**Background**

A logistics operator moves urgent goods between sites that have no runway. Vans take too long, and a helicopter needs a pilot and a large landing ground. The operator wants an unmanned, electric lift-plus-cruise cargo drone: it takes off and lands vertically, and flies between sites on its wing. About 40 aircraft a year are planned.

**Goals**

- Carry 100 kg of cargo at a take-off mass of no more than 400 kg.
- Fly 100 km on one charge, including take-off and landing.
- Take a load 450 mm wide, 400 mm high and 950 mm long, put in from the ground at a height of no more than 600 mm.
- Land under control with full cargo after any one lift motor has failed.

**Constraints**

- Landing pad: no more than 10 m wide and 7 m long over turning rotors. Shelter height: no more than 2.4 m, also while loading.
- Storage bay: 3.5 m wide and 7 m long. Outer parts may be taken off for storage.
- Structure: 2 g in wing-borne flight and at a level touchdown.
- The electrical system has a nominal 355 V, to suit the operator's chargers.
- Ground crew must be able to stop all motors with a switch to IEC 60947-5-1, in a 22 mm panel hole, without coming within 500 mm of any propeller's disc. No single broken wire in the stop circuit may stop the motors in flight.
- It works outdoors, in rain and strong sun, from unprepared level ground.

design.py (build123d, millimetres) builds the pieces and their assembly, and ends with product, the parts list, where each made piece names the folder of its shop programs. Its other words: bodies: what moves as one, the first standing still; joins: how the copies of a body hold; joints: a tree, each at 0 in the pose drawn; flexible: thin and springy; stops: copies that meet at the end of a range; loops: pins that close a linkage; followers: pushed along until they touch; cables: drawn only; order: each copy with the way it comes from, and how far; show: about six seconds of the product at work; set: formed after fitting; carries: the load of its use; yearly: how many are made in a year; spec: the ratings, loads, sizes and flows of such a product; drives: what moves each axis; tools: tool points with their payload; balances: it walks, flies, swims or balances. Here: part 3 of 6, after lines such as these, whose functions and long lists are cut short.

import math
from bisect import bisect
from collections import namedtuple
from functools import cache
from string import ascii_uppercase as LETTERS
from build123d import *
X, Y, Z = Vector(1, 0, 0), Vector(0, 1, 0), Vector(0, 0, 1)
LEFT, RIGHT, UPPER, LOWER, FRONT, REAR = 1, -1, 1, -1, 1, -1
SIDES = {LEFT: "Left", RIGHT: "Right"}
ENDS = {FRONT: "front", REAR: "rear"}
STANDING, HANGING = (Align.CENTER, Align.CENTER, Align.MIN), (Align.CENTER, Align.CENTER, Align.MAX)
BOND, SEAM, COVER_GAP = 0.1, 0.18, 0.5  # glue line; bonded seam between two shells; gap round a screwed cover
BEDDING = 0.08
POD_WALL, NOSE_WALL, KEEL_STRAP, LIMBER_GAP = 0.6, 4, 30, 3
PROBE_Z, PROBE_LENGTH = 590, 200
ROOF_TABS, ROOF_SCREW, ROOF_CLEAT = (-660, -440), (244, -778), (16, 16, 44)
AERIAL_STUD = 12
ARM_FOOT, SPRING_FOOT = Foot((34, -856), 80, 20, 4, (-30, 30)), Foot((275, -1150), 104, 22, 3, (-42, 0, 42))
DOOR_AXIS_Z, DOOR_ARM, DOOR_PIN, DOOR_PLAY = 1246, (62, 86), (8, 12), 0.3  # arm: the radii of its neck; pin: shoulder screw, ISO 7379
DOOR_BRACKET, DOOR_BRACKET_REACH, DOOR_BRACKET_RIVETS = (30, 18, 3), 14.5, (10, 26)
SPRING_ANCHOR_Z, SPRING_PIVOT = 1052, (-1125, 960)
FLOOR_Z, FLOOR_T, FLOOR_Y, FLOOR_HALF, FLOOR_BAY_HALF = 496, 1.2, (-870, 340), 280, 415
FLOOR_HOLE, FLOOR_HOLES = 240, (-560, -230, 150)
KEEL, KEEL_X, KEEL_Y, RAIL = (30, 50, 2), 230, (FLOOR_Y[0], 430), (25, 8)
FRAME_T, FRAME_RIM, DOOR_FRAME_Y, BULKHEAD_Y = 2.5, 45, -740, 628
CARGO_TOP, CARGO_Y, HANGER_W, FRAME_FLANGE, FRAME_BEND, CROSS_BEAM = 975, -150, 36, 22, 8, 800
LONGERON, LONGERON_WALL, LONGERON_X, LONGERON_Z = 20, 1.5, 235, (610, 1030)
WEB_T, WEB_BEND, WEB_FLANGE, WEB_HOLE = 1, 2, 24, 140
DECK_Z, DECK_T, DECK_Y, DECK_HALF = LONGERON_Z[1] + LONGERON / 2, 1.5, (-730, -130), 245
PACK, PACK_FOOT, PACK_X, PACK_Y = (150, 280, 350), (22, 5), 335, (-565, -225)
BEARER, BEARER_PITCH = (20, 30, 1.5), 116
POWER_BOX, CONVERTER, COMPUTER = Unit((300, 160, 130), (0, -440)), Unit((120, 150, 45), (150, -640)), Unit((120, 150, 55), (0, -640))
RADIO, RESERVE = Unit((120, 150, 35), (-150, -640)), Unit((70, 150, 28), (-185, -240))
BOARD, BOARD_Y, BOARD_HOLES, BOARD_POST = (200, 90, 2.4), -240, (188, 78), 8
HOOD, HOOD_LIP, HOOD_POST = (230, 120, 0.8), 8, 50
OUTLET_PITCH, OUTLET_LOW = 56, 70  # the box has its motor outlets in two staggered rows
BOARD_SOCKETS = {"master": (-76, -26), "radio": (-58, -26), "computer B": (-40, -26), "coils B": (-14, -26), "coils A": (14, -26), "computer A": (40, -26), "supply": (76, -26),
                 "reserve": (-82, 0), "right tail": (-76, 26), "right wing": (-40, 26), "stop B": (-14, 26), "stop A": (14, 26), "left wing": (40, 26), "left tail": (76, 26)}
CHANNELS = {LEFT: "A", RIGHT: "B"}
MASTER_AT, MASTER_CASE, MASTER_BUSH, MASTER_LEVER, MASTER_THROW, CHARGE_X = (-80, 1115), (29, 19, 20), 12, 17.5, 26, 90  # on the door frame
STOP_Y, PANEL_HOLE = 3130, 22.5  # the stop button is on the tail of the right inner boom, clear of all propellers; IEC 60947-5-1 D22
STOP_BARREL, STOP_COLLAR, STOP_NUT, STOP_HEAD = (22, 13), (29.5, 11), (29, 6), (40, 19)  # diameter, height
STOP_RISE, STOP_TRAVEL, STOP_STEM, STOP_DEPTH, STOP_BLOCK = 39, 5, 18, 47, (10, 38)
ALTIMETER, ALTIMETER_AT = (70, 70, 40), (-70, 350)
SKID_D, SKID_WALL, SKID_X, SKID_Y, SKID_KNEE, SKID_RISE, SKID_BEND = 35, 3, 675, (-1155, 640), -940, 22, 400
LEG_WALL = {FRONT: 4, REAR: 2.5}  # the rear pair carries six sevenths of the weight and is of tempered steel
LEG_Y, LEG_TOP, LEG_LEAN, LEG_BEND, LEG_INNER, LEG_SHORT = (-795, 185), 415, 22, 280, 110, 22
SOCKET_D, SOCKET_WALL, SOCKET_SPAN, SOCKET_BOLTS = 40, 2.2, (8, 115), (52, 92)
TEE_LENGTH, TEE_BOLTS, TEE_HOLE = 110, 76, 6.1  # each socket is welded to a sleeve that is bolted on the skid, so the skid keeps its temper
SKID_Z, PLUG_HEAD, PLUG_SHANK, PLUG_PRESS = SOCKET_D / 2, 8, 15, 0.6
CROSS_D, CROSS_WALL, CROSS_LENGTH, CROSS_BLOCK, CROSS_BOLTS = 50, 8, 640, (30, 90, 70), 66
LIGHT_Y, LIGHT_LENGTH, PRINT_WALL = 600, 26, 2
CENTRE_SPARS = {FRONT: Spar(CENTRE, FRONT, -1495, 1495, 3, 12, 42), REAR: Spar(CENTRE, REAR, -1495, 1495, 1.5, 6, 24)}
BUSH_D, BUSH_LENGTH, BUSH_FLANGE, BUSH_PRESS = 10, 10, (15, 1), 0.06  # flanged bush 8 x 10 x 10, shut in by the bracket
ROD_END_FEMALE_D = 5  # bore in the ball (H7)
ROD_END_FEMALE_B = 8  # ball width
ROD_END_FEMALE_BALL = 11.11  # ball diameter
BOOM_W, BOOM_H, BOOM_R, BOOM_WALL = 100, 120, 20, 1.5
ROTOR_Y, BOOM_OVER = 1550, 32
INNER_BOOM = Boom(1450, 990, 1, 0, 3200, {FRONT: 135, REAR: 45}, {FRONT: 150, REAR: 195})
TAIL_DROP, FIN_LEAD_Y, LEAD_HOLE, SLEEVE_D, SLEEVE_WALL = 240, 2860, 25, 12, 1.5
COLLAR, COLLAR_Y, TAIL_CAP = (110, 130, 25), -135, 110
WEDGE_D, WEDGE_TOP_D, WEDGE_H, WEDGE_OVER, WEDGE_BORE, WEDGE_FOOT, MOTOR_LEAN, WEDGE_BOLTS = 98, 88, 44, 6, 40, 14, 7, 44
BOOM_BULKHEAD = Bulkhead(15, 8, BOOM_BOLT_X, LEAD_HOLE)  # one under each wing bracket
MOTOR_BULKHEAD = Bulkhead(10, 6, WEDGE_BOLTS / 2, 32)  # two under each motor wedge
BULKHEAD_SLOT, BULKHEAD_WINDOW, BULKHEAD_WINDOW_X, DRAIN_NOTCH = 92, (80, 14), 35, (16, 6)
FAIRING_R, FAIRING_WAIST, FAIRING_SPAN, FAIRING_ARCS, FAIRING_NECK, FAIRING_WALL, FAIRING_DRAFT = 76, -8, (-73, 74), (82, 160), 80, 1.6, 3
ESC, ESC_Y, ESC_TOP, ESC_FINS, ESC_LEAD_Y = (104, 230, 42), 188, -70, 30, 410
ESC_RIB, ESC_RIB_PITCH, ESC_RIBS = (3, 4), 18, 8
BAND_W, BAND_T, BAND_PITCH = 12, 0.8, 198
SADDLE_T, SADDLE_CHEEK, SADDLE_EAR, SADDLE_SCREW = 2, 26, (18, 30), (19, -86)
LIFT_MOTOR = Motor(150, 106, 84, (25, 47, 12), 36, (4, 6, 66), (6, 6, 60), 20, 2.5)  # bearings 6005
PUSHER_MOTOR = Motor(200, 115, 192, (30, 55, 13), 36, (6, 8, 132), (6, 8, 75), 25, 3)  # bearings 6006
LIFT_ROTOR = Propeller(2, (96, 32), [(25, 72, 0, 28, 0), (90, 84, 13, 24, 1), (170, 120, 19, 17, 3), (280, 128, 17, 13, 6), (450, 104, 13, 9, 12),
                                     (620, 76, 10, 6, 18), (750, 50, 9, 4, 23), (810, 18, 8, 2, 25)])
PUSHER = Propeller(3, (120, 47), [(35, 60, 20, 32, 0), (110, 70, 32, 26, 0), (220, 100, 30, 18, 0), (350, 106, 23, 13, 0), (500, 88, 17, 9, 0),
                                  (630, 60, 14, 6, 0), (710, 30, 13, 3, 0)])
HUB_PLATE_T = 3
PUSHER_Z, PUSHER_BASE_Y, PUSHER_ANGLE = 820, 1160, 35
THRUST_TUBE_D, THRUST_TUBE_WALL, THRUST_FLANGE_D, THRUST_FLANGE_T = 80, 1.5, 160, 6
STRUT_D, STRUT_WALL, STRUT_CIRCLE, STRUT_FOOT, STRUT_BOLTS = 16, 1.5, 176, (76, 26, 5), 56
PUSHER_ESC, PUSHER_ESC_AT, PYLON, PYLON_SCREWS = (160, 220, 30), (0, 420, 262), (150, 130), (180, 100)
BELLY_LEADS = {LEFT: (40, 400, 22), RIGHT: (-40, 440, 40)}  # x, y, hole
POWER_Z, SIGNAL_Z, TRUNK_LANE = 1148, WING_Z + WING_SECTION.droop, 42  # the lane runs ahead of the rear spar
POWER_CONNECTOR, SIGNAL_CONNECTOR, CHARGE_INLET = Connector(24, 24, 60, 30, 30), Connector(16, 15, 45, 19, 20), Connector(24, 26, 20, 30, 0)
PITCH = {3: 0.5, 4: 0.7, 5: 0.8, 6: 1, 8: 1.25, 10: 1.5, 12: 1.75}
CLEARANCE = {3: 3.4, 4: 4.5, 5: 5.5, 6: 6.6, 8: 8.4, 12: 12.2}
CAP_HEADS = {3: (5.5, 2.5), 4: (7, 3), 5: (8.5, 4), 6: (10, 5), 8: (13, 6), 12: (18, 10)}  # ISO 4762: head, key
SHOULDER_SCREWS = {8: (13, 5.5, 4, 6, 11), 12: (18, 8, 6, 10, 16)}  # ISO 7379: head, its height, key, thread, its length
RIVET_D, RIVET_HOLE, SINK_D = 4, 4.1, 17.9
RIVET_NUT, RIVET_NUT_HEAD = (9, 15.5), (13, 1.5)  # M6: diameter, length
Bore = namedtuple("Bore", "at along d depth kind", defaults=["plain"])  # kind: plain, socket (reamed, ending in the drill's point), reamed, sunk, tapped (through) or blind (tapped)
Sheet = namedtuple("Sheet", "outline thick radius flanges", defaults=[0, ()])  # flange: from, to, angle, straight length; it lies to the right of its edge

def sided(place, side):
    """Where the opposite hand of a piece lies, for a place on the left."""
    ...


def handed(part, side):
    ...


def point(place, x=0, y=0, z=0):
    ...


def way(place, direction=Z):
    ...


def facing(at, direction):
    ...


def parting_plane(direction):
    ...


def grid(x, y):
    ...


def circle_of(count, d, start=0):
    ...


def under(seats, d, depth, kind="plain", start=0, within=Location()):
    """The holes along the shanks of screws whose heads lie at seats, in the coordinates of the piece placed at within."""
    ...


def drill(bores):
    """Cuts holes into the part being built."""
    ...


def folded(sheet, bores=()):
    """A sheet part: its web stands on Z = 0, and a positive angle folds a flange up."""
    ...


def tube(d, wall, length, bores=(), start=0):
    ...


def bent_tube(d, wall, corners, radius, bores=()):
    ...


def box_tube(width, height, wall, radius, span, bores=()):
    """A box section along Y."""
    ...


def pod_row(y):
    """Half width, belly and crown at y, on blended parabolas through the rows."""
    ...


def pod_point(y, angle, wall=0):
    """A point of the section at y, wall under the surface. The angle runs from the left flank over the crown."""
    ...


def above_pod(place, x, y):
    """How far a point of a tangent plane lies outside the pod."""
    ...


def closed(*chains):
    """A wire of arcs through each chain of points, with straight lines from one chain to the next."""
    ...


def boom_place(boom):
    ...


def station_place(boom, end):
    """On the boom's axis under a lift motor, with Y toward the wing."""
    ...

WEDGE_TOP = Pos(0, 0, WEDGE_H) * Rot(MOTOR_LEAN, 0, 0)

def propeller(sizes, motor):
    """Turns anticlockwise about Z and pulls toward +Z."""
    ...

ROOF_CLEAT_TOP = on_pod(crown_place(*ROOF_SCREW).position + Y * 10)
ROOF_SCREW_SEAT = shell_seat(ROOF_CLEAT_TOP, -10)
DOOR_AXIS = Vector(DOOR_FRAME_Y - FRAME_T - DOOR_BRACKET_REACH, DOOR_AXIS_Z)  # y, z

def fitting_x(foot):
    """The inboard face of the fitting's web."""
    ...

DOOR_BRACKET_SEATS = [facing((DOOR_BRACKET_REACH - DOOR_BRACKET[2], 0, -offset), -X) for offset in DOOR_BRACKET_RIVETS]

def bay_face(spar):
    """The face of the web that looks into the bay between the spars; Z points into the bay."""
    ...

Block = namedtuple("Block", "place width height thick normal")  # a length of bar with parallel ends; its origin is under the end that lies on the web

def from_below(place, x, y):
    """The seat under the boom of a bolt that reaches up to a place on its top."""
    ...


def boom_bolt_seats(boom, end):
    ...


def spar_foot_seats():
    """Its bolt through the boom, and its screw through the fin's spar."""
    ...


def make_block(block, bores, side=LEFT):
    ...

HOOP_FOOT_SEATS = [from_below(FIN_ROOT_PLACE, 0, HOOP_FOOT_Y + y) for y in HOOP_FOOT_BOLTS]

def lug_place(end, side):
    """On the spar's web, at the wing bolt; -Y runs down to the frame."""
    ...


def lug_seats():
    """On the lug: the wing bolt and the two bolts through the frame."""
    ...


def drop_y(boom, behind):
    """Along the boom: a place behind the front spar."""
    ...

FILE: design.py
def make_rod_end_female_ball():
    with BuildPart() as ball:
        Sphere(ROD_END_FEMALE_BALL / 2)
        Box(ROD_END_FEMALE_BALL, ROD_END_FEMALE_B, ROD_END_FEMALE_BALL, mode=Mode.INTERSECT)
        with Locations(Location((0, 0, 0), (90, 0, 0))):
            Cylinder(ROD_END_FEMALE_D / 2, ROD_END_FEMALE_B, mode=Mode.SUBTRACT)
    return ball.part


# ======== Booms

STOP_SEAT = Plane((-BOOM_W / 2, STOP_Y, 0), Z, -X).location  # on the right inner boom


def wedge_bolt_seats(boom, end):
    return [from_below(station_place(boom, end) * Pos(0, 0, BOOM_H / 2), x, y) for x, y in grid(WEDGE_BOLTS, WEDGE_BOLTS)]


def sleeved_bolts(boom):
    """Each bolt that passes up through the boom in a sleeve: its seat and thread."""
    return [(seat, 8) for seat in HOOP_FOOT_SEATS] + [(spar_foot_seats()[0], 6)] if boom is INNER_BOOM else []


def boom_holes(boom, side=LEFT):
    wall = lambda x, y, face, d: Bore(Vector(x, y, face * BOOM_H / 2), -face * Z, d, BOOM_WALL + 1)
    holes = []
    for seat, thread in sleeved_bolts(boom):  # the sleeve goes in through the lower wall
        at = (boom_place(boom).inverse() * seat).position
        holes += [wall(at.X, at.Y, UPPER, CLEARANCE[thread]), wall(at.X, at.Y, LOWER, SLEEVE_D + BOND)]
    for end in ENDS:
        for bulkhead, seats in ((BOOM_BULKHEAD, boom_bolt_seats(boom, end)), (MOTOR_BULKHEAD, wedge_bolt_seats(boom, end))):
            spots = [(boom_place(boom).inverse() * seat).position for seat in seats]
            holes += [wall(at.X, at.Y, face, CLEARANCE[bulkhead.thread]) for at in spots for face in (UPPER, LOWER)]
        holes += [wall(0, -end * ROTOR_Y, face, LEAD_HOLE) for face in (UPPER, LOWER)]
        holes += [wall(0, -end * (ROTOR_Y - ESC_LEAD_Y), LOWER, LEAD_HOLE), wall(0, drop_y(boom, boom.drops[end]), UPPER, LEAD_HOLE)]
    if boom is INNER_BOOM:
        holes += [wall(0, y, UPPER, LEAD_HOLE) for y in (drop_y(boom, TAIL_DROP), FIN_LEAD_Y)]
        holes += under([STOP_SEAT] * (side == RIGHT), PANEL_HOLE, BOOM_WALL + 1)
    return holes


def boom_span(boom):
    return -ROTOR_Y - BOOM_OVER, boom.aft


def make_boom(boom, side=LEFT):
    return box_tube(BOOM_W, BOOM_H, BOOM_WALL, BOOM_R, boom_span(boom), boom_holes(boom, side))


COLLAR_WALL = (COLLAR[0] - BOOM_W) / 2 - BOND
SLEEVE_LENGTH, KEEL_SLEEVE_LENGTH = BOOM_H - BOOM_WALL, KEEL[1] - KEEL[2]


def make_boom_collar():
    return box_tube(*COLLAR[:2], COLLAR_WALL, BOOM_R + COLLAR_WALL + BOND, (-COLLAR[2] / 2, COLLAR[2] / 2))


def make_crush_sleeve(length):
    return tube(SLEEVE_D, SLEEVE_WALL, length)


def bulkhead_sheet(bulkhead):
    """Fills the boom under a wing bracket or a motor, and leads the bolts' load into the side walls."""
    inset = BOOM_WALL + 1.5 * BOND
    with BuildSketch() as outline:
        RectangleRounded(BOOM_W - 2 * inset, BOOM_H - 2 * inset, BOOM_R - inset)
        SlotOverall(BULKHEAD_SLOT, bulkhead.slot, rotation=90, mode=Mode.SUBTRACT)
        with GridLocations(2 * BULKHEAD_WINDOW_X, 0, 2, 1):
            SlotOverall(*BULKHEAD_WINDOW, rotation=90, mode=Mode.SUBTRACT)
        with GridLocations(0, BOOM_H - 2 * inset, 1, 2):
            SlotOverall(*DRAIN_NOTCH, mode=Mode.SUBTRACT)  # water runs past, whichever way up it is fitted
    return Sheet(outline.sketch, bulkhead.thick)


def bulkhead_holes(bulkhead):
    half = BOOM_H / 2 - BOOM_WALL
    return [Bore(Vector(k * bulkhead.bolt_x, face * half, bulkhead.thick / 2), Y * -face, CLEARANCE[bulkhead.thread], half + 2) for k in (-1, 1) for face in (UPPER, LOWER)]


def make_bulkhead(bulkhead):
    return folded(bulkhead_sheet(bulkhead), bulkhead_holes(bulkhead))


def fairing_body(wall=0, over=0):
    """Half of the bulb round a boom's end and of the neck that blends it in, wall under the surface and drawn on by over."""
    ends = []
    for z, radius, face in zip(FAIRING_SPAN, FAIRING_ARCS, (LOWER, UPPER)):
        z += face * over
        ends.append((FAIRING_R - radius + math.sqrt((radius - wall) ** 2 - (z - FAIRING_WAIST) ** 2), z))
    with BuildPart() as part:
        with BuildSketch(Plane.YZ):
            with BuildLine():
                for end, face in zip(ends, (LOWER, UPPER)):
                    TangentArc((FAIRING_R - wall, FAIRING_WAIST), end, tangent=(0, face))
                Polyline(ends[0], (0, ends[0][1]), (0, ends[1][1]), ends[1])
            make_face()
        revolve(axis=-Axis.Z, revolution_arc=180)
        sleeve = FAIRING_WALL + BOND - wall
        for y, wider, higher, rounder in ((10, 18, 4, 12), (FAIRING_NECK - 12, 0, 0, 0), (FAIRING_NECK + over, 0, 0, 0)):
            flank, radius = (BOOM_W + wider) / 2 + sleeve, BOOM_R + rounder + sleeve
            ridge = (BOOM_H + higher) / 2 + sleeve + (flank - radius) * math.tan(math.radians(FAIRING_DRAFT))
            with BuildSketch(Plane((0, y, 0), Z, Y)) as section:
                Trapezoid(2 * ridge, flank, 90 - FAIRING_DRAFT, align=(Align.CENTER, Align.MIN))
                fillet(section.vertices().group_by(Axis.Y)[-1], radius)
        loft(ruled=True)
    return part.part


def make_fairing_half(side):
    with BuildPart() as part:
        add(fairing_body())
        add(fairing_body(FAIRING_WALL, 1), mode=Mode.SUBTRACT)
        split(bisect_by=parting_plane(X), keep=Keep.TOP)
    return handed(part.part, side)


def make_tail_cap():
    inner = BOOM_WALL + 1.5 * BOND
    with BuildPart() as part:
        for inset, reach, mode in ((0, 0, Mode.ADD), (inner + PRINT_WALL, PRINT_WALL, Mode.SUBTRACT)):
            for y, width, height in ((0, BOOM_W, BOOM_H), (TAIL_CAP / 2, BOOM_W - 22, BOOM_H - 22), (TAIL_CAP - reach, 30, 46)):
                with BuildSketch(Plane.XZ.offset(-y)):
                    RectangleRounded(width - 2 * inset, height - 2 * inset, min(BOOM_R, width / 2 - 2) - inset)
            loft(mode=mode)
            spigot = max(inset, inner)
            with BuildSketch(Plane.XZ):
                RectangleRounded(BOOM_W - 2 * spigot, BOOM_H - 2 * spigot, BOOM_R - spigot)
            extrude(amount=20, mode=mode)
    return part.part


def motor_screw_seats():
    """In the wedge: the four screws that go up into the motor."""
    return [WEDGE_TOP * at * Pos(0, 0, -10) * Rot(180, 0, 0) for at in circle_of(LIFT_MOTOR.foot[0], LIFT_MOTOR.foot[2], 45)]


def wedge_holes():
    seats = motor_screw_seats()
    bolts = [at * Rot(180, 0, 0) for at in circle_of(4, WEDGE_BOLTS * math.sqrt(2))]
    return under(seats, 11, 40, start=-40) + under(seats, CLEARANCE[6], 10) + under(bolts, 6, 20, "blind")


def make_motor_wedge():
    with BuildPart() as part:
        with BuildSketch(Plane.XZ):
            top = WEDGE_H + WEDGE_OVER
            Polygon((WEDGE_BORE / 2, 0), (WEDGE_D / 2, 0), (WEDGE_D / 2, WEDGE_FOOT), (WEDGE_TOP_D / 2, top), (WEDGE_BORE / 2, top), align=None)
        revolve(axis=Axis.Z)
        split(bisect_by=Plane(WEDGE_TOP), keep=Keep.BOTTOM)
        drill(wedge_holes())
    return part.part


def saddle_sheet():
    """Its cheeks cradle the boom inside the band at Y = 0; its ears take the controller."""
    ear, cheek, near = ESC[0] / 2 - SADDLE_T, BOOM_W / 2 - SADDLE_T, BAND_W / 2 + 1
    first, last = (SADDLE_SCREW[0] + k * SADDLE_EAR[0] / 2 for k in (-1, 1))
    with BuildSketch() as outline:
        Rectangle(2 * cheek, 2 * near)
        Rectangle(2 * cheek - 8, first, align=(Align.CENTER, Align.MIN))
        with Locations((0, SADDLE_SCREW[0])):
            Rectangle(2 * ear, SADDLE_EAR[0])
    ears = [((ear, first), (ear, last), -90, SADDLE_EAR[1]), ((-ear, last), (-ear, first), -90, SADDLE_EAR[1])]
    return Sheet(outline.sketch, SADDLE_T, SADDLE_T, ears + [((k * cheek, -k * near), (k * cheek, k * near), 90, SADDLE_CHEEK) for k in (-1, 1)])


SADDLE_Z = -BOOM_H / 2 - SADDLE_T
SADDLE_EARS = [facing((k * (ESC[0] / 2 + SADDLE_T), SADDLE_SCREW[0], SADDLE_SCREW[1] - SADDLE_Z), k * X) for k in (-1, 1)]


def saddle_holes():
    return under(SADDLE_EARS, CLEARANCE[4], SADDLE_T)


def make_controller_saddle():
    return folded(saddle_sheet(), saddle_holes())


def make_band_clamp():
    lip, wide = SADDLE_Z + 2 * SADDLE_T + SADDLE_CHEEK, BOOM_W / 2 + SADDLE_T
    with BuildPart() as part:
        for grow, mode in ((BAND_T, Mode.ADD), (0, Mode.SUBTRACT)):
            half = [(wide + grow, SADDLE_Z - grow), (wide + grow, lip), (BOOM_W / 2 + grow, lip + 25), (BOOM_W / 2 + grow, BOOM_H / 2 + grow)]
            with BuildSketch(Plane.XZ) as loop:
                Polygon(*half, *[(-x, z) for x, z in half[::-1]], align=None)
                fillet(loop.vertices().group_by(Axis.Y)[-1], BOOM_R + grow)
                fillet(loop.vertices().group_by(Axis.Y)[0], 2 * SADDLE_T + grow)
            extrude(amount=BAND_W / 2, both=True, mode=mode)
        with Locations((wide + 5.2, 0, lip - 12)):
            Cylinder(5, 22)  # worm housing
    return part.part


def finned_controller(size, sockets, taps):
    """A speed controller that hangs under Z = 0, with its fins along Y."""
    width, length, height = size
    with BuildPart() as part:
        Box(width, length, height + ESC_FINS, align=HANGING)
        with Locations((0, 0, -height - ESC_FINS)):
            with Locations([(k * width / 2, 0) for k in (-1, 1)]):
                Box(12, length - 50, ESC_FINS - 4, align=STANDING, mode=Mode.SUBTRACT)
            with GridLocations(22, 0, round(width / 26), 1):
                Box(5, length, ESC_FINS - 8, align=STANDING, mode=Mode.SUBTRACT)
                Box(17, length - 16, ESC_FINS - 4, align=STANDING, mode=Mode.SUBTRACT)
        with Locations((0, 0, -height / 2)):
            with GridLocations(width, ESC_RIB_PITCH, 2, ESC_RIBS):
                Box(2 * ESC_RIB[0], ESC_RIB[1], height - 4)
        for place, wide in sockets:
            with Locations(place):
                Box(wide, 22, 8)
        drill(taps)
    return part.part


SADDLE_PLACES = [Pos(0, ESC_Y, 0) * Rot(0, 0, turn) * Pos(0, -BAND_PITCH / 2, SADDLE_Z) for turn in (0, 180)]
SADDLE_SEATS = [place * ear for ear in SADDLE_EARS for place in SADDLE_PLACES]
ESC_PLACE, ESC_LEAD_Z = Pos(0, ESC_Y, ESC_TOP), -22


def lift_controller_taps():
    return under(SADDLE_SEATS, 4, 8, "tapped", SADDLE_T, ESC_PLACE)


def make_lift_controller():
    return finned_controller(ESC, [(Plane((0, k * ESC[1] / 2, ESC_LEAD_Z), X, k * Y).location, 36) for k in (-1, 1)], lift_controller_taps())


def pusher_controller_taps():
    return under([Pos(y, x) for x, y in grid(*PYLON_SCREWS)], 5, 9, "tapped")


def make_pusher_controller():
    return finned_controller(PUSHER_ESC, [(Pos(y - PUSHER_ESC_AT[1], -x), 36) for x, y, _ in BELLY_LEADS.values()], pusher_controller_taps())


# ======== Outrunner motors, each drawn as the parts of one bought unit; Z = 0 is the foot

FOOT_T, LID_T, CAN_START, CAN_T, SKIRT_T, MAGNET_T, AIR_GAP = 14, 14, 17, 3, 1.5, 2, 0.7


def bearing_heights(motor):
    return FOOT_T + 4, motor.height - LID_T - motor.bearing[2] - 2


def stack_span(motor):
    return CAN_START + 10, motor.height - LID_T - 12


def foot_taps(motor):
    count, thread, circle = motor.foot
    return under([at * Rot(180, 0, 0) for at in circle_of(count, circle, 180 / count)], thread, FOOT_T - 1, "tapped")


def hub_taps(motor):
    count, thread, circle = motor.hub
    return under([Pos(0, 0, motor.height) * at for at in circle_of(count, circle)], thread, LID_T, "tapped")


def turned(*outline):
    with BuildPart() as part:
        with BuildSketch(Plane.XZ):
            Polygon(*outline, align=None)
        revolve(axis=Axis.Z)
    return part.part


def make_motor_carrier(motor):
    seat, (low, high), width = motor.bearing[1] / 2, bearing_heights(motor), motor.bearing[2]
    rim = motor.d / 2 - 1
    with BuildPart() as part:
        add(turned((0, 0), (motor.base / 2, 0), (rim, FOOT_T - 2), (rim, FOOT_T + 1), (seat + 5, FOOT_T + 1), (seat + 5, high + width), (seat, high + width), (seat, high),
                   (seat - 3, high), (seat - 3, low + width), (seat, low + width), (seat, 5), (0, 5)))
        drill(foot_taps(motor))
    return part.part


def tooth_radii(motor):
    """The root and the tip of the stator's teeth."""
    tip = motor.d / 2 - SKIRT_T - motor.yoke - MAGNET_T - AIR_GAP
    return tip - 20, tip


def make_stator_core(motor):
    (root, tip), (low, high) = tooth_radii(motor), stack_span(motor)
    hub = motor.bearing[1] / 2 + 5
    with BuildPart() as part:
        with BuildSketch(Plane.XY.offset(low)):
            Circle(root)
            with PolarLocations(0, motor.teeth // 2, angular_range=180):
                Rectangle(2 * tip - 0.2, 4)
            Circle(hub, mode=Mode.SUBTRACT)
            with PolarLocations((hub + root) / 2 - 1, 8):
                Circle((root - hub) / 2 - 5, mode=Mode.SUBTRACT)
        extrude(amount=high - low)
    return part.part


def make_winding(motor):
    (root, tip), (low, high) = tooth_radii(motor), stack_span(motor)
    with BuildPart() as part:
        add(turned((root + 1, low - 3), (root + 4, low - 7), (tip - 5, low - 7), (tip - 2, low - 3), (tip - 2, high + 3), (tip - 5, high + 7), (root + 4, high + 7), (root + 1, high + 3)))
        add(make_stator_core(motor), mode=Mode.SUBTRACT)
    return part.part


def make_motor_bearing(motor):
    bore, outside, width = motor.bearing
    return tube(outside, (outside - bore) / 2 - 0.02, width)


def make_magnet_ring(motor):
    """The magnets on their steel yoke, which is bonded into the bell's skirt."""
    low, high = stack_span(motor)
    outside = motor.d / 2 - SKIRT_T
    inside = outside - motor.yoke - MAGNET_T
    with BuildPart() as part:
        with BuildSketch(Plane.XY.offset(low)):
            Circle(outside)
            Circle(inside, mode=Mode.SUBTRACT)
            with PolarLocations(inside, motor.teeth * 7 // 6):
                Rectangle(2 * MAGNET_T, 2, mode=Mode.SUBTRACT)
        extrude(amount=high - low)
    return part.part

def make_motor_bell(motor):
    r, top, boss, shoulder = motor.d / 2, motor.height, motor.hub[2] / 2 + 10, stack_span(motor)[1]
    with BuildPart() as part:
        add(turned((r - SKIRT_T, CAN_START), (r, CAN_START), (r, CAN_START + 5), (r - 0.6, CAN_START + 6), (r - 0.6, top - 22), (r, top - 21), (r, top - 8), (r - 3, top - 4), (boss + 3, top - 4),
                   (boss, top), (motor.pilot / 2, top), (motor.pilot / 2, top - LID_T), (boss, top - LID_T), (boss + 5, top - 8), (r - CAN_T, top - 8),
                   (r - CAN_T, shoulder), (r - SKIRT_T, shoulder)))
        with Locations((0, 0, top - 13)):
            with PolarLocations(r, 14):
                Box(20, r / 3, 6, mode=Mode.SUBTRACT)  # cooling windows
        drill(hub_taps(motor))
    return part.part


def make_motor_shaft(motor):
    r, top = motor.bearing[0] / 2, motor.height - LID_T
    low, high = bearing_heights(motor)
    shoulder = high + motor.bearing[2] + 0.05
    return turned((0, 8), (r + 4, 8), (r + 4, low - 0.05), (r, low - 0.05), (r, shoulder), (r + 3, shoulder), (r + 3, top), (motor.pilot / 2, top),
                  (motor.pilot / 2, motor.height + 11), (motor.pilot / 2 - 1, motor.height + 12), (0, motor.height + 12))


def make_lift_rotor(turns):
    return handed(propeller(LIFT_ROTOR, LIFT_MOTOR), turns)


def make_pusher_propeller():
    """It pushes toward its motor: the lift rotor's form, turned over."""
    with BuildPart() as part:
        add(Pos(0, 0, PUSHER.hub[1]) * Rot(180, 0, 0) * propeller(PUSHER, PUSHER_MOTOR))
    return part.part


def hub_plate_sheet(motor):
    count, thread, circle = motor.hub
    with BuildSketch() as outline:
        Circle(circle / 2 + 2 * thread)
        Circle(circle / 2 - 2 * thread, mode=Mode.SUBTRACT)
        with PolarLocations(circle / 2, count):
            Circle(CLEARANCE[thread] / 2, mode=Mode.SUBTRACT)
    return Sheet(outline.sketch, HUB_PLATE_T)


def make_hub_plate(motor):
    return folded(hub_plate_sheet(motor))


# ======== Pod structure

FRAME_Y = {"door": DOOR_FRAME_Y, "front": bay_face(CENTRE_SPARS[FRONT]).position.Y, "rear": bay_face(CENTRE_SPARS[REAR]).position.Y + FRAME_T, "motor": BULKHEAD_Y}  # aft faces
THRUST_BOLTS = [(at.position.X, at.position.Y) for at in circle_of(PUSHER_MOTOR.foot[0], PUSHER_MOTOR.foot[2], 30)]
PUSHER_LEAD_Z = 560  # where the pusher's phase leads pass the motor frame
BEARERS_X = [side * PACK_X + k * BEARER_PITCH / 2 for side in SIDES for k in (-1, 1)]
MASTER_PLACE, CHARGE_PLACE = Plane((MASTER_AT[0], DOOR_FRAME_Y, MASTER_AT[1]), Z, -Y).location, facing((CHARGE_X, DOOR_FRAME_Y - FRAME_T, POWER_Z), -Y)
DOOR_PIVOTS = {"hinge": Vector(fitting_x(ARM_FOOT) - BUSH_FLANGE[1] - DOOR_PLAY, DOOR_AXIS.X, DOOR_AXIS_Z),
               "spring": Vector(fitting_x(SPRING_FOOT) + SPRING_FOOT.thick, DOOR_AXIS.X, SPRING_ANCHOR_Z)}  # on the outboard faces of the left door brackets
WEB_X, WEB_Y = LONGERON_X + LONGERON / 2, (FRAME_Y["rear"], BULKHEAD_Y - FRAME_T)
WEB_PLACE, BEAM_PLACE = Plane.YZ.offset(WEB_X).location, Pos(0, FRAME_Y["front"] + LONGERON / 2, CARGO_TOP + LONGERON / 2) * Rot(0, 0, 90)
BEAM_RIVETS = [facing((CROSS_BEAM * (k - 2.5) / 5.5, FRAME_Y["front"] - FRAME_T, BEAM_PLACE.position.Z), -Y) for k in range(6)]
FLANGE_RIVETS = [facing((WEB_X + 15, WEB_Y[0] + WEB_T, z), Y) for z in (470, 540, LONGERON_Z[0], CARGO_TOP + 15, LONGERON_Z[1])]
KEEL_RIVETS = [facing((WEB_X + WEB_T, y, FLOOR_Z - KEEL[1] / 2), X) for y in (WEB_Y[0] + 25, KEEL_Y[1] - 15)]


def longeron_rivets(z):
    return [facing((WEB_X + WEB_T, y, z), X) for y in (WEB_Y[0] + 25, sum(WEB_Y) / 2, WEB_Y[1] - 25)]


def door_bracket_place(pivot, side):
    at = DOOR_PIVOTS[pivot]
    return Plane((side * (at.X - DOOR_BRACKET[2]), at.Y, at.Z), Y, side * X).location


def roof_cleat():
    """Lies under the roof and against the door frame."""
    width, height, length = ROOF_CLEAT
    depth = POD_WALL + BOND + height + max(above_pod(ROOF_CLEAT_TOP, x, y) for x, y in grid(length + 10, width))
    floor = ROOF_CLEAT_TOP * Pos(0, 0, -depth) * Rot(0, 0, 90)
    return Block(floor * Pos(0, (DOOR_FRAME_Y - FRAME_T - floor.position.Y) / way(floor, Y).Y, 0), *ROOF_CLEAT, way(floor.inverse(), -Y))


def roof_cleat_seat():
    at = point(roof_cleat().place, z=ROOF_CLEAT[1] / 2 - 1)
    return facing((at.X, DOOR_FRAME_Y, at.Z), Y)


def roof_cleat_holes():
    place = roof_cleat().place
    return under([ROOF_SCREW_SEAT], 4, ROOF_CLEAT[1] + 1, "tapped", POD_WALL, place) + under([roof_cleat_seat()], 4, 9, "blind", FRAME_T, place)


def make_roof_cleat():
    return make_block(roof_cleat(), roof_cleat_holes())


def frame_holes(name):
    """Each further seat on a frame, with the size of its hole."""
    if name == "door":
        rivets = [door_bracket_place(pivot, side) * seat for pivot in DOOR_PIVOTS for side in SIDES for seat in DOOR_BRACKET_SEATS]
        return ([(seat, RIVET_HOLE) for seat in rivets] + [(sided(roof_cleat_seat(), side), CLEARANCE[4]) for side in SIDES]
                + [(MASTER_PLACE, MASTER_BUSH + 0.3), (CHARGE_PLACE, CHARGE_INLET.thread + 0.3)])
    rivets = {"front": BEAM_RIVETS, "rear": [sided(seat, side) for seat in FLANGE_RIVETS for side in SIDES], "motor": []}[name]
    return [(seat, RIVET_HOLE) for seat in rivets]


def frame_outline(name, inset):
    y = FRAME_Y[name] - (FRAME_T if name == "door" else 0)
    points = [pod_point(y, -90 + 5 * k, POD_WALL + (1 if name == "motor" else 1.5) * BOND) for k in range(73)]
    half, belly, crown = pod_row(y)
    middle = (belly + crown) / 2
    return Face(closed([Vector(p.X * (1 - inset / half), middle + (p.Z - middle) * (1 - inset / (crown - middle))) for p in points]))


def frame_sheet(name):
    """A frame of the pod, drawn in (x, z)."""
    wing_frame, top = name in ("front", "rear"), DECK_Z + 24 - FRAME_BEND - FRAME_T
    with BuildSketch() as outline:
        add(frame_outline(name, 0))
        with Locations((0, pod_row(FRAME_Y[name])[1] + LIMBER_GAP)):  # clears the keel strap
            Rectangle(1200, 100, align=(Align.CENTER, Align.MAX), mode=Mode.SUBTRACT)
        if wing_frame:
            with Locations((0, top)):
                Rectangle(1200, 400, align=(Align.CENTER, Align.MIN), mode=Mode.SUBTRACT)
        if name == "motor":
            with Locations([(x, PUSHER_Z + z) for x, z in THRUST_BOLTS]):
                Circle(CLEARANCE[8] / 2, mode=Mode.SUBTRACT)
            with Locations([(foot.X + k * STRUT_BOLTS / 2, foot.Z) for foot in STRUT_FEET for k in (-1, 1)]):
                Circle(CLEARANCE[5] / 2, mode=Mode.SUBTRACT)
            with Locations([(k * 235, PUSHER_Z) for k in (-1, 1)]):
                RectangleRounded(230, 340, 80, mode=Mode.SUBTRACT)
            with Locations((0, PUSHER_Z + 235), (0, PUSHER_Z - 245)):
                RectangleRounded(330, 200, 80, mode=Mode.SUBTRACT)
        else:
            with BuildSketch(mode=Mode.PRIVATE) as bay:
                add(frame_outline(name, FRAME_RIM))
                with Locations((0, FLOOR_Z)):
                    Rectangle(1200, CARGO_TOP - FLOOR_Z, align=(Align.CENTER, Align.MIN), mode=Mode.INTERSECT)
                if name == "rear":  # a sill ends the hold and stands on the rails, over the legs
                    with Locations((0, RAIL_TOP + BOND)):
                        Rectangle(1200, LONGERON_Z[0] + FRAME_RIM / 2 - RAIL_TOP, align=(Align.CENTER, Align.MIN), mode=Mode.SUBTRACT)
                    with Locations((0, RAIL_TOP + 64)):
                        SlotOverall(360, 60)
                if name == "front":  # hangers from the wing's beam to the floor's
                    with GridLocations(2 * FLOOR_HALF + 4 + HANGER_W, 0, 2, 1):
                        Rectangle(HANGER_W, 2400, mode=Mode.SUBTRACT)
            add(bay.sketch, mode=Mode.SUBTRACT)
            with Locations([(k * KEEL_X, FLOOR_Z) for k in (-1, 1)]):
                Rectangle(KEEL[0] + 2 * BOND, 2 * (KEEL[1] + BOND), mode=Mode.SUBTRACT)
        if wing_frame:
            with Locations((0, FLOOR_Z - 80)):
                SlotOverall(360, 80, mode=Mode.SUBTRACT)
        if name in ("door", "front"):
            with Locations([(x, FLOOR_Z - BEARER[1] / 2) for x in BEARERS_X]):
                Rectangle(BEARER[0] + 2 * BOND, BEARER[1] + 2 * BOND, mode=Mode.SUBTRACT)
        for seat, d in frame_holes(name):
            with Locations((seat.position.X, seat.position.Z)):
                Circle(d / 2, mode=Mode.SUBTRACT)
        if name == "door":
            with Locations((0, DECK_Z + 90)):
                SlotOverall(170, 100, rotation=90, mode=Mode.SUBTRACT)
            with Locations([(k * 240, DECK_Z + 75) for k in (-1, 1)] + [(90, FLOOR_Z - 100)]):
                Circle(48, mode=Mode.SUBTRACT)
            with Locations([(ALTIMETER_AT[0] + bore.at.X, ALTIMETER_AT[1] + bore.at.Y) for bore in unit_taps(ALTIMETER)]):
                Circle(CLEARANCE[4] / 2, mode=Mode.SUBTRACT)
        with Locations([(k * LONGERON_X, z) for k in (-1, 1) for z in LONGERON_Z[name in ("door", "front"):]]):
            Rectangle(LONGERON + 2 * BOND, LONGERON + 2 * BOND, mode=Mode.SUBTRACT)
        if wing_frame:
            seats = [lug_place(FRONT if name == "front" else REAR, side) * seat for side in SIDES for seat in lug_seats()[1]]
            with Locations([(seat.position.X, seat.position.Z) for seat in seats]):
                Circle(CLEARANCE[8] / 2, mode=Mode.SUBTRACT)
            with Locations((0, top)):  # the flange that steadies the wing's beam
                Rectangle(2 * FLOOR_HALF, 2 * FRAME_T)
    flange = ((FLOOR_HALF, top + FRAME_T), (-FLOOR_HALF, top + FRAME_T), 90 if name == "front" else -90, FRAME_FLANGE)
    return Sheet(outline.sketch, FRAME_T, FRAME_BEND, [flange] * wing_frame)


def make_frame(name):
    return folded(frame_sheet(name))


def cross_beam_holes():
    return under(BEAM_RIVETS, RIVET_HOLE, LONGERON_WALL + 1, start=FRAME_T, within=BEAM_PLACE)


def make_cross_beam():
    """The lower chord of the beam in the front frame, from which the pod hangs."""
    return box_tube(LONGERON, LONGERON, LONGERON_WALL, 2, (-CROSS_BEAM / 2, CROSS_BEAM / 2), cross_beam_holes())


def side_web_sheet():
    """Ties the motor frame and both longerons to the rear frame and the keel beam; drawn in (y, z)."""
    front, back = WEB_Y[0] + WEB_BEND + WEB_T, WEB_Y[1] - WEB_BEND - WEB_T
    bottom, low, top = FLOOR_Z - KEEL[1] + 4, LONGERON_Z[0] - LONGERON, DECK_Z + 2
    with BuildSketch() as outline:
        Polygon((front, bottom), (KEEL_Y[1], bottom), (back, low), (back, top), (front, top), align=None)
        with Locations([(sum(WEB_Y) / 2, PUSHER_Z + k * 0.65 * WEB_HOLE) for k in (-1, 1)]):
            Circle(WEB_HOLE / 2, mode=Mode.SUBTRACT)
        with Locations([(seat.position.Y, seat.position.Z) for seat in KEEL_RIVETS + longeron_rivets(LONGERON_Z[0]) + longeron_rivets(LONGERON_Z[1])]):
            Circle(RIVET_HOLE / 2, mode=Mode.SUBTRACT)
    return Sheet(outline.sketch, WEB_T, WEB_BEND, [((back, low), (back, top), 90, WEB_FLANGE), ((front, top), (front, bottom), 90, WEB_FLANGE)])


def side_web_holes():
    strut_bolts = [facing((LONGERON_X + STRUT_BOLTS / 2, WEB_Y[1], z), Y) for z in LONGERON_Z]
    rivets = [seat * Pos(0, 0, -WEB_T) * Rot(180, 0, 0) for seat in FLANGE_RIVETS]
    return under(strut_bolts, CLEARANCE[5], WEB_T, within=WEB_PLACE) + under(rivets, RIVET_HOLE, WEB_T, within=WEB_PLACE)


def make_side_web(side):
    return handed(folded(side_web_sheet(), side_web_holes()), side)


PACK_SCREW_Y = PACK[1] / 2 + PACK_FOOT[0] / 2 + 1
PACK_SCREWS = [(x, y + k * PACK_SCREW_Y) for x in BEARERS_X for y in PACK_Y for k in (-1, 1)]
PACK_Z = FLOOR_Z + FLOOR_T + RIVET_NUT_HEAD[1]  # each pack stands on four rivet nuts in two bearers
KEEL_BOLTS = [y + k * CROSS_BOLTS / 2 for y in LEG_Y for k in (-1, 0, 1)]
RAIL_TOP = FLOOR_Z + FLOOR_T + RAIL[1]


def floor_sheet():
    bay = (DOOR_FRAME_Y + 2, FRAME_Y["front"] - FRAME_T - 2)
    half = [(FLOOR_HALF, FLOOR_Y[0]), (FLOOR_HALF, bay[0]), (FLOOR_BAY_HALF, bay[0]), (FLOOR_BAY_HALF, bay[1]), (FLOOR_HALF, bay[1]), (FLOOR_HALF, FLOOR_Y[1])]
    with BuildSketch() as outline:
        Polygon(*half, *[(-x, y) for x, y in half[::-1]], align=None)
        with Locations([(0, y) for y in FLOOR_HOLES]):  # to reach the belly
            Circle(FLOOR_HOLE / 2, mode=Mode.SUBTRACT)
        with Locations([(side * KEEL_X, y) for side in SIDES for y in KEEL_BOLTS]):
            Circle(CLEARANCE[8] / 2, mode=Mode.SUBTRACT)
        with Locations(PACK_SCREWS):
            Circle((RIVET_NUT[0] + BOND) / 2, mode=Mode.SUBTRACT)
    return Sheet(outline.sketch, FLOOR_T, 2, [((side * FLOOR_BAY_HALF, bay[side < 0]), (side * FLOOR_BAY_HALF, bay[side > 0]), 90, 35) for side in SIDES])


def make_floor():
    return folded(floor_sheet())


def both_walls(seats, middle, width):
    """Rivet holes right through a box section along Y, so that it fits either side."""
    return [Bore(Vector(width / 2, seat.position.Y, seat.position.Z - middle), -X, RIVET_HOLE, width) for seat in seats]


def keel_holes():
    sleeves = [Bore(Vector(0, y, -KEEL[1] / 2), Z, SLEEVE_D + BOND, KEEL[2] + 1) for y in KEEL_BOLTS]
    return under([Pos(0, y, KEEL[1] / 2) for y in KEEL_BOLTS], CLEARANCE[8], KEEL[2] + 1) + sleeves + both_walls(KEEL_RIVETS, FLOOR_Z - KEEL[1] / 2, KEEL[0])


def make_keel_beam():
    return box_tube(*KEEL, 3, KEEL_Y, keel_holes())


def rail_holes():
    lashings = [Pos(0, y, RAIL[1]) for y in range(-700, 101, 100)]
    fixings, leg_bolts = ([Pos(0, y, RAIL[1]) for y in KEEL_BOLTS if (y in LEG_Y) == leg] for leg in (False, True))
    return under(fixings, CLEARANCE[8], RAIL[1], "sunk") + under(leg_bolts, 14, RAIL[1]) + under(lashings, 8, RAIL[1], "tapped")


def make_cargo_rail():
    with BuildPart() as part:
        with Locations((0, sum(FLOOR_Y) / 2, 0)):
            Box(RAIL[0], FLOOR_Y[1] - FLOOR_Y[0], RAIL[1], align=STANDING)
        drill(rail_holes())
    return part.part


def longeron_span(face):
    return FRAME_Y["door" if face == UPPER else "rear"] - 12, BULKHEAD_Y


def longeron_holes():
    return both_walls(longeron_rivets(0), 0, LONGERON)


def make_longeron(face):
    return box_tube(LONGERON, LONGERON, LONGERON_WALL, 2, longeron_span(face), longeron_holes())


BEARER_SPAN = (DOOR_FRAME_Y - 8, FRAME_Y["front"] + 6)


def bearer_holes():
    return under([Pos(0, y, BEARER[1] / 2) for x, y in PACK_SCREWS if x == BEARERS_X[0]], RIVET_NUT[0] + BOND, BEARER[2] + 1)


def make_pack_bearer():
    return box_tube(*BEARER, 2, BEARER_SPAN, bearer_holes())


def unit_taps(size):
    return under([Pos(x, y) * Rot(180, 0, 0) for x, y in grid(size[0] - 24, size[1] - 24)], 4, 9, "tapped")


DECK_UNITS = {"Power distribution box": POWER_BOX, "Converter": CONVERTER, "Flight computer": COMPUTER, "Data link": RADIO, "Reserve battery": RESERVE}
SOCKET_H = 10
OUTLET_HIGH = POWER_Z - DECK_Z - DECK_T
COMPUTER_ROWS = {-52: ("altimeter", "pitot", "probe"), -18: ("board B", "radio", "board A"), 18: ("right aerial", "rear aerial", "left aerial"), 52: ("box B", None, "box A")}
# The keyed, locking sockets of each unit: place on its wall, outward direction, diameter
UNIT_SOCKETS = {
    POWER_BOX: {**{k: ((OUTLET_PITCH * k / 2, 80, OUTLET_LOW if k % 2 else OUTLET_HIGH), Y, POWER_CONNECTOR.plug) for k in range(-4, 5)},
                **{(side, pack): ((side * 150, y, OUTLET_LOW), side * X, 30) for side in SIDES for pack, y in zip(PACK_Y, (-50, 20))},
                **{f"computer {channel}": ((side * 40, -80, OUTLET_HIGH), -Y, 12) for side, channel in CHANNELS.items()},
                **{f"coils {channel}": ((BOARD_SOCKETS[f"coils {channel}"][0], 80, 40), Y, 12) for channel in CHANNELS.values()},
                "converter": ((130, -80, OUTLET_LOW), -Y, 14), "charge": ((CHARGE_X, -80, OUTLET_HIGH), -Y, POWER_CONNECTOR.plug)},
    CONVERTER: {"feed": ((60, -50, 20), X, 14), "board": ((60, 50, 20), X, 14)},
    COMPUTER: {name: ((x, y, 55), Z, 12) for y, row in COMPUTER_ROWS.items() for x, name in zip((-40, 0, 40), row) if name},
    RADIO: {"board": ((-25, 75, 20), Y, 12), "computer": ((35, 10, 35), Z, 12), "top blade": ((10, 50, 35), Z, 10), "belly blade": ((-45, -40, 35), Z, 10)},
    RESERVE: {"board": ((35, 0, 14), X, 12)}}


def make_deck_unit(unit):
    with BuildPart() as part:
        with BuildSketch():
            RectangleRounded(*unit.size[:2], 6)
        extrude(amount=unit.size[2])
        chamfer(part.edges().group_by(Axis.Z)[-1], 2)
        for at, out, d in UNIT_SOCKETS[unit].values():
            with Locations(facing(at, out)):
                Cylinder(d / 2, SOCKET_H, align=STANDING)
        if unit in (CONVERTER, POWER_BOX):
            with Locations((0, 0, unit.size[2])):
                with GridLocations(10, 0, int(unit.size[0] / 10) - 2, 1):
                    Box(6, unit.size[1], 16, mode=Mode.SUBTRACT)  # cooling fins
        drill(unit_taps(unit.size))
    return part.part


def deck_sheet():
    with BuildSketch() as outline:
        with Locations((0, sum(DECK_Y) / 2)):
            Rectangle(2 * DECK_HALF, DECK_Y[1] - DECK_Y[0])
        with Locations([Vector(unit.at) + bore.at for unit in DECK_UNITS.values() for bore in unit_taps(unit.size)]):
            Circle(CLEARANCE[4] / 2, mode=Mode.SUBTRACT)
        for unit in (CONVERTER, COMPUTER, RADIO, POWER_BOX):
            with Locations(unit.at):
                RectangleRounded(unit.size[0] - 46, unit.size[1] - 46, 20, mode=Mode.SUBTRACT)
    half = LONGERON_X - LONGERON
    with BuildSketch() as tongued:
        add(outline.sketch)
        with Locations([(0, y) for y in DECK_Y]):
            Rectangle(2 * half, 6)
    front, back = DECK_Y[0] - 3, DECK_Y[1] + 3
    return Sheet(tongued.sketch, DECK_T, 2, [((-half, front), (half, front), -90, 20), ((half, back), (-half, back), -90, 20)])


def deck_holes():
    return under([Pos(x, BOARD_Y + y, DECK_T) for x, y in grid(*BOARD_HOLES)], 4.2, DECK_T)


def make_avionics_deck():
    return folded(deck_sheet(), deck_holes())


def make_supply_board():
    with BuildPart() as part:
        with BuildSketch():
            Rectangle(*BOARD[:2])
            with Locations(grid(*BOARD_HOLES)):
                Circle(1.6, mode=Mode.SUBTRACT)
        extrude(amount=BOARD[2])
    return part.part


def hood_sheet():
    """Keeps drips off the supply board."""
    x, y = HOOD[0] / 2, HOOD[1] / 2
    with BuildSketch() as outline:
        Rectangle(*HOOD[:2])
        with Locations(grid(*BOARD_HOLES)):
            Circle(CLEARANCE[3] / 2, mode=Mode.SUBTRACT)
    return Sheet(outline.sketch, HOOD[2], 1, [((-k * x, -k * y), (k * x, -k * y), -90, HOOD_LIP) for k in (-1, 1)])


def make_board_hood():
    return folded(hood_sheet())


def make_battery_pack():
    with BuildPart() as part:
        with BuildSketch():
            RectangleRounded(*PACK[:2], 10)
        extrude(amount=PACK[2])
        chamfer(part.edges().group_by(Axis.Z)[-1], 4)
        with BuildSketch():
            RectangleRounded(BEARER_PITCH + PACK_FOOT[0], PACK[1] + 2 * PACK_FOOT[0], 6)
            with Locations(grid(BEARER_PITCH, 2 * PACK_SCREW_Y)):
                Circle(CLEARANCE[6] / 2, mode=Mode.SUBTRACT)
        extrude(amount=PACK_FOOT[1])
        with Locations((0, 0, PACK[2])):
            Cylinder(18, SOCKET_H, align=STANDING)
            with Locations((0, 90), (0, -90)):  # handles
                Box(110, 14, 34, align=STANDING)
                Box(90, 14, 26, align=STANDING, mode=Mode.SUBTRACT)
    return part.part


def make_altimeter():
    with BuildPart() as part:
        with BuildSketch():
            RectangleRounded(*ALTIMETER[:2], 6)
        extrude(amount=ALTIMETER[2])
        with Locations(facing((0, ALTIMETER[1] / 2, ALTIMETER[2] / 2), Y)):
            Cylinder(12, 12, align=STANDING)
        drill(unit_taps(ALTIMETER))
    return part.part


def make_stop_body():
    with BuildPart() as body:
        Cylinder(STOP_COLLAR[0] / 2, STOP_COLLAR[1], align=STANDING)
        fillet(body.edges().group_by(Axis.Z)[-1], 1.2)
        Cylinder(STOP_BARREL[0] / 2, STOP_BARREL[1], align=HANGING)
        with Locations((0, 0, STOP_COLLAR[1])):
            Cylinder(STOP_STEM / 2 + 0.15, 2 * STOP_TRAVEL + 2, mode=Mode.SUBTRACT)
    return body.part


def make_stop_button():
    with BuildPart() as head:
        with Locations((0, 0, STOP_RISE)):
            Cylinder(STOP_HEAD[0] / 2, STOP_HEAD[1], align=HANGING)
        fillet(head.edges().group_by(Axis.Z)[-1], STOP_HEAD[1] / 2)
        with Locations((0, 0, STOP_COLLAR[1] - 0.8)):
            Cylinder(STOP_STEM / 2, STOP_RISE - STOP_COLLAR[1] - 2, align=STANDING)
        with Locations((0, 0, STOP_RISE + 4)):  # the lock
            Cylinder(7.5, 5, align=HANGING)
            Box(2, 8, 6, mode=Mode.SUBTRACT)
    return head.part


def make_stop_nut():
    return tube(STOP_NUT[0], (STOP_NUT[0] - STOP_BARREL[0]) / 2, STOP_NUT[1])


def make_stop_contacts():
    with BuildPart() as contacts:
        with Locations((0, 0, -STOP_BARREL[1])):
            Box(STOP_COLLAR[0], STOP_COLLAR[0], 6, align=HANGING)
            with GridLocations(STOP_BLOCK[0], 0, 2, 1):
                Box(STOP_BLOCK[0] - 0.3, STOP_BLOCK[1], STOP_DEPTH - STOP_BARREL[1], align=HANGING)
    return contacts.part


MASTER_PIVOT, MASTER_BALL, MASTER_NUT = Pos(0, 0, 0.65 * MASTER_BUSH), 0.36 * MASTER_BUSH, (MASTER_BUSH, 14, 2.5)


def make_master_switch():
    with BuildPart() as part:
        Box(*MASTER_CASE, align=HANGING)
        with Locations((0, 0, -MASTER_CASE[2])):
            with GridLocations(9.5, 10.5, 2, 2):
                Box(0.8, 6.3, 8, align=HANGING)
        Cylinder(MASTER_BUSH / 2, MASTER_BUSH, align=STANDING)
        with Locations(MASTER_PIVOT * Pos(0, 0, -MASTER_BALL - BOND)):
            Cylinder(MASTER_BALL + BOND / 2, MASTER_BUSH, align=STANDING, mode=Mode.SUBTRACT)
    return part.part


def make_master_lever():
    with BuildPart() as part:
        Sphere(MASTER_BALL)
        Cone(2, 3, MASTER_LEVER + MASTER_BALL, align=STANDING)
        fillet(part.edges().group_by(Axis.Z)[-1], 2)
    return part.part


STRUT_FEET = [Vector(k * LONGERON_X, BULKHEAD_Y + STRUT_FOOT[2], z) for k in (-1, 1) for z in LONGERON_Z]
STRUT_HEADS = [Vector(0, PUSHER_BASE_Y - THRUST_FLANGE_T, PUSHER_Z) + Vector(foot.X, 0, foot.Z - PUSHER_Z).normalized() * STRUT_CIRCLE / 2 for foot in STRUT_FEET]
STRUT_LENGTH, STRUT_MITRE = (STRUT_HEADS[0] - STRUT_FEET[0]).length, (STRUT_HEADS[0] - STRUT_FEET[0]).get_angle(Y)


def make_strut():
    """One of the four that lead the pusher's thrust and weight to the longerons."""
    normal = way(Rot(STRUT_MITRE, 0, 0), Y)
    with BuildPart() as part:
        with BuildSketch(Plane.XZ.offset(STRUT_D)):
            Circle(STRUT_D / 2)
            Circle(STRUT_D / 2 - STRUT_WALL, mode=Mode.SUBTRACT)
        extrude(amount=-STRUT_LENGTH - 2 * STRUT_D)
        split(bisect_by=Plane((0, 0, 0), z_dir=normal), keep=Keep.TOP)
        split(bisect_by=Plane(Y * STRUT_LENGTH, z_dir=normal), keep=Keep.BOTTOM)
    return part.part


def strut_foot_sheet():
    with BuildSketch() as outline:
        SlotOverall(*STRUT_FOOT[:2])
        with GridLocations(STRUT_BOLTS, 0, 2, 1):
            Circle(3, mode=Mode.SUBTRACT)  # wide for M5: the mount draws in welding
    return Sheet(outline.sketch, STRUT_FOOT[2])


def make_strut_foot():
    return folded(strut_foot_sheet())


def thrust_flange_sheet(end):
    with BuildSketch() as outline:
        Circle(THRUST_FLANGE_D / 2)
        if end == REAR:
            with Locations([(head.X, head.Z - PUSHER_Z) for head in STRUT_HEADS]):
                Circle(STRUT_D)
        Circle(THRUST_TUBE_D / 2 - 6, mode=Mode.SUBTRACT)
        with Locations(THRUST_BOLTS):
            Circle(4.5, mode=Mode.SUBTRACT)
    return Sheet(outline.sketch, THRUST_FLANGE_T)


def make_thrust_flange(end):
    return folded(thrust_flange_sheet(end))


THRUST_TUBE_LENGTH = PUSHER_BASE_Y - BULKHEAD_Y - 2 * THRUST_FLANGE_T


def make_thrust_tube():
    return tube(THRUST_TUBE_D, THRUST_TUBE_WALL, THRUST_TUBE_LENGTH)


# ======== Skids

LEG_UP = Vector(-math.sin(math.radians(LEG_LEAN)), 0, math.cos(math.radians(LEG_LEAN)))
LEG_FOOT = Vector(SKID_X, 0, SKID_Z)
SOCKET_PLACE = Plane(LEG_FOOT, Y.cross(LEG_UP), LEG_UP).location
SOCKET_SEATS = [facing(LEG_FOOT + LEG_UP * up - Y * SOCKET_D / 2, -Y) for up in SOCKET_BOLTS]


def skid_corners():
    return [Vector(0, SKID_Y[1], 0), Vector(0, SKID_KNEE, 0), Vector(0, SKID_Y[0], (SKID_KNEE - SKID_Y[0]) * math.tan(math.radians(SKID_RISE)))]


TEE_SEATS = [facing((SOCKET_D / 2, k * TEE_BOLTS / 2, 0), X) for k in (-1, 1)]
TEE_PLACE = Plane((0, -TEE_LENGTH / 2, 0), X, Y).location


def skid_holes():
    return under([Pos(0, y, 0) * seat for y in LEG_Y for seat in TEE_SEATS], TEE_HOLE, SOCKET_D)


def make_skid():
    return bent_tube(SKID_D, SKID_WALL, skid_corners(), SKID_BEND, skid_holes())


def skid_sleeve_holes():
    return under(TEE_SEATS, TEE_HOLE, SOCKET_D, within=TEE_PLACE)


def make_skid_sleeve():
    return tube(SOCKET_D, SOCKET_WALL, TEE_LENGTH, skid_sleeve_holes())


def make_skid_plug():
    r, bore = SKID_D / 2, (SKID_D + PLUG_PRESS) / 2 - SKID_WALL
    barbs = [corner for z in range(-PLUG_SHANK, 0, 5) for corner in ((bore - 1, z), (bore, z + 2), (bore, z + 5))]
    return turned((0, -PLUG_SHANK), *barbs, (r, 0), (r, PLUG_HEAD - 3), (r - 4, PLUG_HEAD), (0, PLUG_HEAD))


def leg_corners():
    return [Vector(LEG_INNER, 0, LEG_TOP), LEG_FOOT + LEG_UP * ((LEG_TOP - SKID_Z) / LEG_UP.Z), LEG_FOOT + LEG_UP * LEG_SHORT]


def leg_holes():
    return under([Pos(KEEL_X, 0, LEG_TOP + SKID_D / 2)], CLEARANCE[8], SKID_D) + under(SOCKET_SEATS, CLEARANCE[8], SOCKET_D)


def make_leg(end):
    """Half of a cross tube: two plug into one carry-through tube."""
    return bent_tube(SKID_D, LEG_WALL[end], leg_corners(), LEG_BEND, leg_holes())


def socket_holes():
    return [Bore(Y * -25, Y, SOCKET_D, 50)] + under(SOCKET_SEATS, CLEARANCE[8], SOCKET_D, within=SOCKET_PLACE)


def make_skid_socket():
    return tube(SOCKET_D, SOCKET_WALL, SOCKET_SPAN[1] - SOCKET_SPAN[0], socket_holes(), SOCKET_SPAN[0])


def carry_through_holes():
    sockets = [Bore(Z * side * CROSS_LENGTH / 2, Z * -side, SKID_D + 0.3, CROSS_LENGTH / 2 - LEG_INNER + 2, "socket") for side in SIDES]
    return sockets + [Bore(Vector(0, CROSS_D / 2, side * KEEL_X), -Y, CLEARANCE[8], CROSS_D) for side in SIDES]


def make_carry_through():
    return tube(CROSS_D, CROSS_WALL, CROSS_LENGTH, carry_through_holes(), -CROSS_LENGTH / 2)


CROSS_DROP = FLOOR_Z - KEEL[1] - LEG_TOP


def cross_block_holes():
    under_tube = CROSS_DROP + CROSS_D / 2 - 1
    return [Bore(Vector(-CROSS_BLOCK[0] / 2, 0, -CROSS_DROP), X, CROSS_D + 0.5, CROSS_BLOCK[0]), Bore(Vector(), -Z, CLEARANCE[8], CROSS_DROP),
            Bore(Z * -CROSS_BLOCK[2], Z, 8, CROSS_BLOCK[2] - under_tube, "tapped")] + under([Pos(0, k * CROSS_BOLTS / 2, 0) for k in (-1, 1)], 8, 23, "blind")


def make_cross_block():
    """Hangs under the keel beam, at Z = 0."""
    with BuildPart() as part:
        Box(*CROSS_BLOCK, align=HANGING)
        drill(cross_block_holes())
    return part.part


# ======== Probes, aerials and lights

STUD_LENGTH = 14


def make_nose_probe():
    return turned((0, -STUD_LENGTH), (AERIAL_STUD / 2, -STUD_LENGTH), (AERIAL_STUD / 2, 0), (24, 0), (22, 4), (11, 8), (9, 65), (6, 72), (5, PROBE_LENGTH - 8), (2, PROBE_LENGTH), (0, PROBE_LENGTH))


def make_wing_probe():
    return turned((0, -12), (4, -12), (4, 0), (6, 0), (6, 14), (3.5, 18), (3.5, 106), (1.5, 110), (0, 110))


def make_satellite_aerial():
    with BuildPart() as part:
        add(turned((0, -STUD_LENGTH), (AERIAL_STUD / 2, -STUD_LENGTH), (AERIAL_STUD / 2, 0), (12, 0), (36, 2), (35, 14), (28, 26), (0, 26)))
        fillet(part.edges().group_by(Axis.Z)[-1], 10)
    return part.part


def make_blade_aerial():
    with BuildPart() as part:
        add(turned((0, -STUD_LENGTH), (AERIAL_STUD / 2, -STUD_LENGTH), (AERIAL_STUD / 2, -BEDDING), (12, -BEDDING), (26, 1.5), (25, 6), (0, 6)))
        for z, chord, thick in ((6, 40, 14), (95, 24, 8)):
            with BuildSketch(Plane.XY.offset(z)):
                SlotOverall(chord, thick)
        loft()
    return part.part


def make_position_light():
    with BuildPart() as part:
        with BuildSketch():
            SlotOverall(90, 24, rotation=90)
        extrude(amount=LIGHT_LENGTH)
        fillet(part.edges().group_by(Axis.Z)[-1], 9)
        Cylinder(5, 20)
    return part.part


# ======== Fasteners

def make_screw(standard, d, length):
    head, key = CAP_HEADS[d]
    with BuildPart() as part:
        if standard == "ISO4762":
            crown, top = [(d / 2, 0), (head / 2, 0), (head / 2, 0.9 * d), (head * 0.45, d)], d
        elif standard == "ISO7380":
            crown, top, key = [(d / 2, 0), (0.95 * d, 0), (0.95 * d, 0.1 * d), (0.75 * d, 0.35 * d), (0.4 * d, 0.55 * d)], 0.55 * d, key - 0.5
        else:
            crown, top, key = [(d / 2, (d - SINK_D) / 2), (SINK_D / 2, 0)], 0, key - 1
        add(turned((0, -length), (0.4 * d, -length), (d / 2, 0.1 * d - length), *crown, (0, top)))
        with BuildSketch(Plane.XY.offset(top)):
            RegularPolygon(key / 2, 6, major_radius=False)
        extrude(amount=-0.7 * key, mode=Mode.SUBTRACT)
    return part.part


def make_nut(d, flats, hexagon, height=0):
    with BuildPart() as part:
        with BuildSketch():
            RegularPolygon(flats / 2, 6, major_radius=False)
        extrude(amount=hexagon)
        if height:
            Cylinder(flats * 0.45, height, align=STANDING)
        Hole(d / 2)
    return part.part


def make_rivet(grip, d=RIVET_D):
    head = [(x * d, z * d) for x, z in ((0.5, 0), (0.875, 0), (0.7, 0.325), (0.375, 0.525), (0.125, 0.6), (0, 0.6))]
    return turned(*[(x, -grip - z) for x, z in head[::-1]], *head)


def make_blind_rivet(grip):
    r = RIVET_D / 2
    return turned((1, -grip - 3), (r, -grip - 3), (2.9, -grip - 1.5), (2.9, -grip), (r, -grip), (r, 0), (4.2, 0), (3, 1), (1, 1.5))


def make_shoulder_screw(d, length):
    head, height, key, thread, reach = SHOULDER_SCREWS[d]
    r, neck, relief = d / 2 - 0.02, thread / 2 - 0.7 * PITCH[thread], -length - 2 * PITCH[thread]
    with BuildPart() as part:
        add(turned((0, -length - reach), (neck, -length - reach), (thread / 2, PITCH[thread] - length - reach), (thread / 2, relief), (neck, relief), (neck, -length),
                   (r, -length), (r, 0), (head / 2, 0), (head / 2, height), (0, height)))
        with BuildSketch(Plane.XY.offset(height)):
            RegularPolygon(key / 2, 6, major_radius=False)
        extrude(amount=-0.7 * key, mode=Mode.SUBTRACT)
    return part.part


def make_washer(bore, outside, thick):
    return tube(outside, (outside - bore) / 2, thick)


CONNECTOR_BACK, CONNECTOR_NUT = 14, 4


def make_connector(kind):
    """A bulkhead socket with its keyed plug in it"""
    r, grip = kind.thread / 2, kind.plug / 2
    return turned((0, -CONNECTOR_BACK), (r, -CONNECTOR_BACK), (r, 0), (r + 3, 0), (r + 3, 3), (grip, 3), (grip, 0.7 * kind.length), (0.65 * grip, kind.length), (0, kind.length))


def make_grommet(sheet=BOOM_WALL):
    r, lip = LEAD_HOLE / 2, 1.5
    half = [(r, 0), (r + lip, 0), (r + lip, 1), (r, 2), (r - 1, 2), (r - 2, 1)]
    return turned(*half, *[(x, -sheet - z) for x, z in half[::-1]])
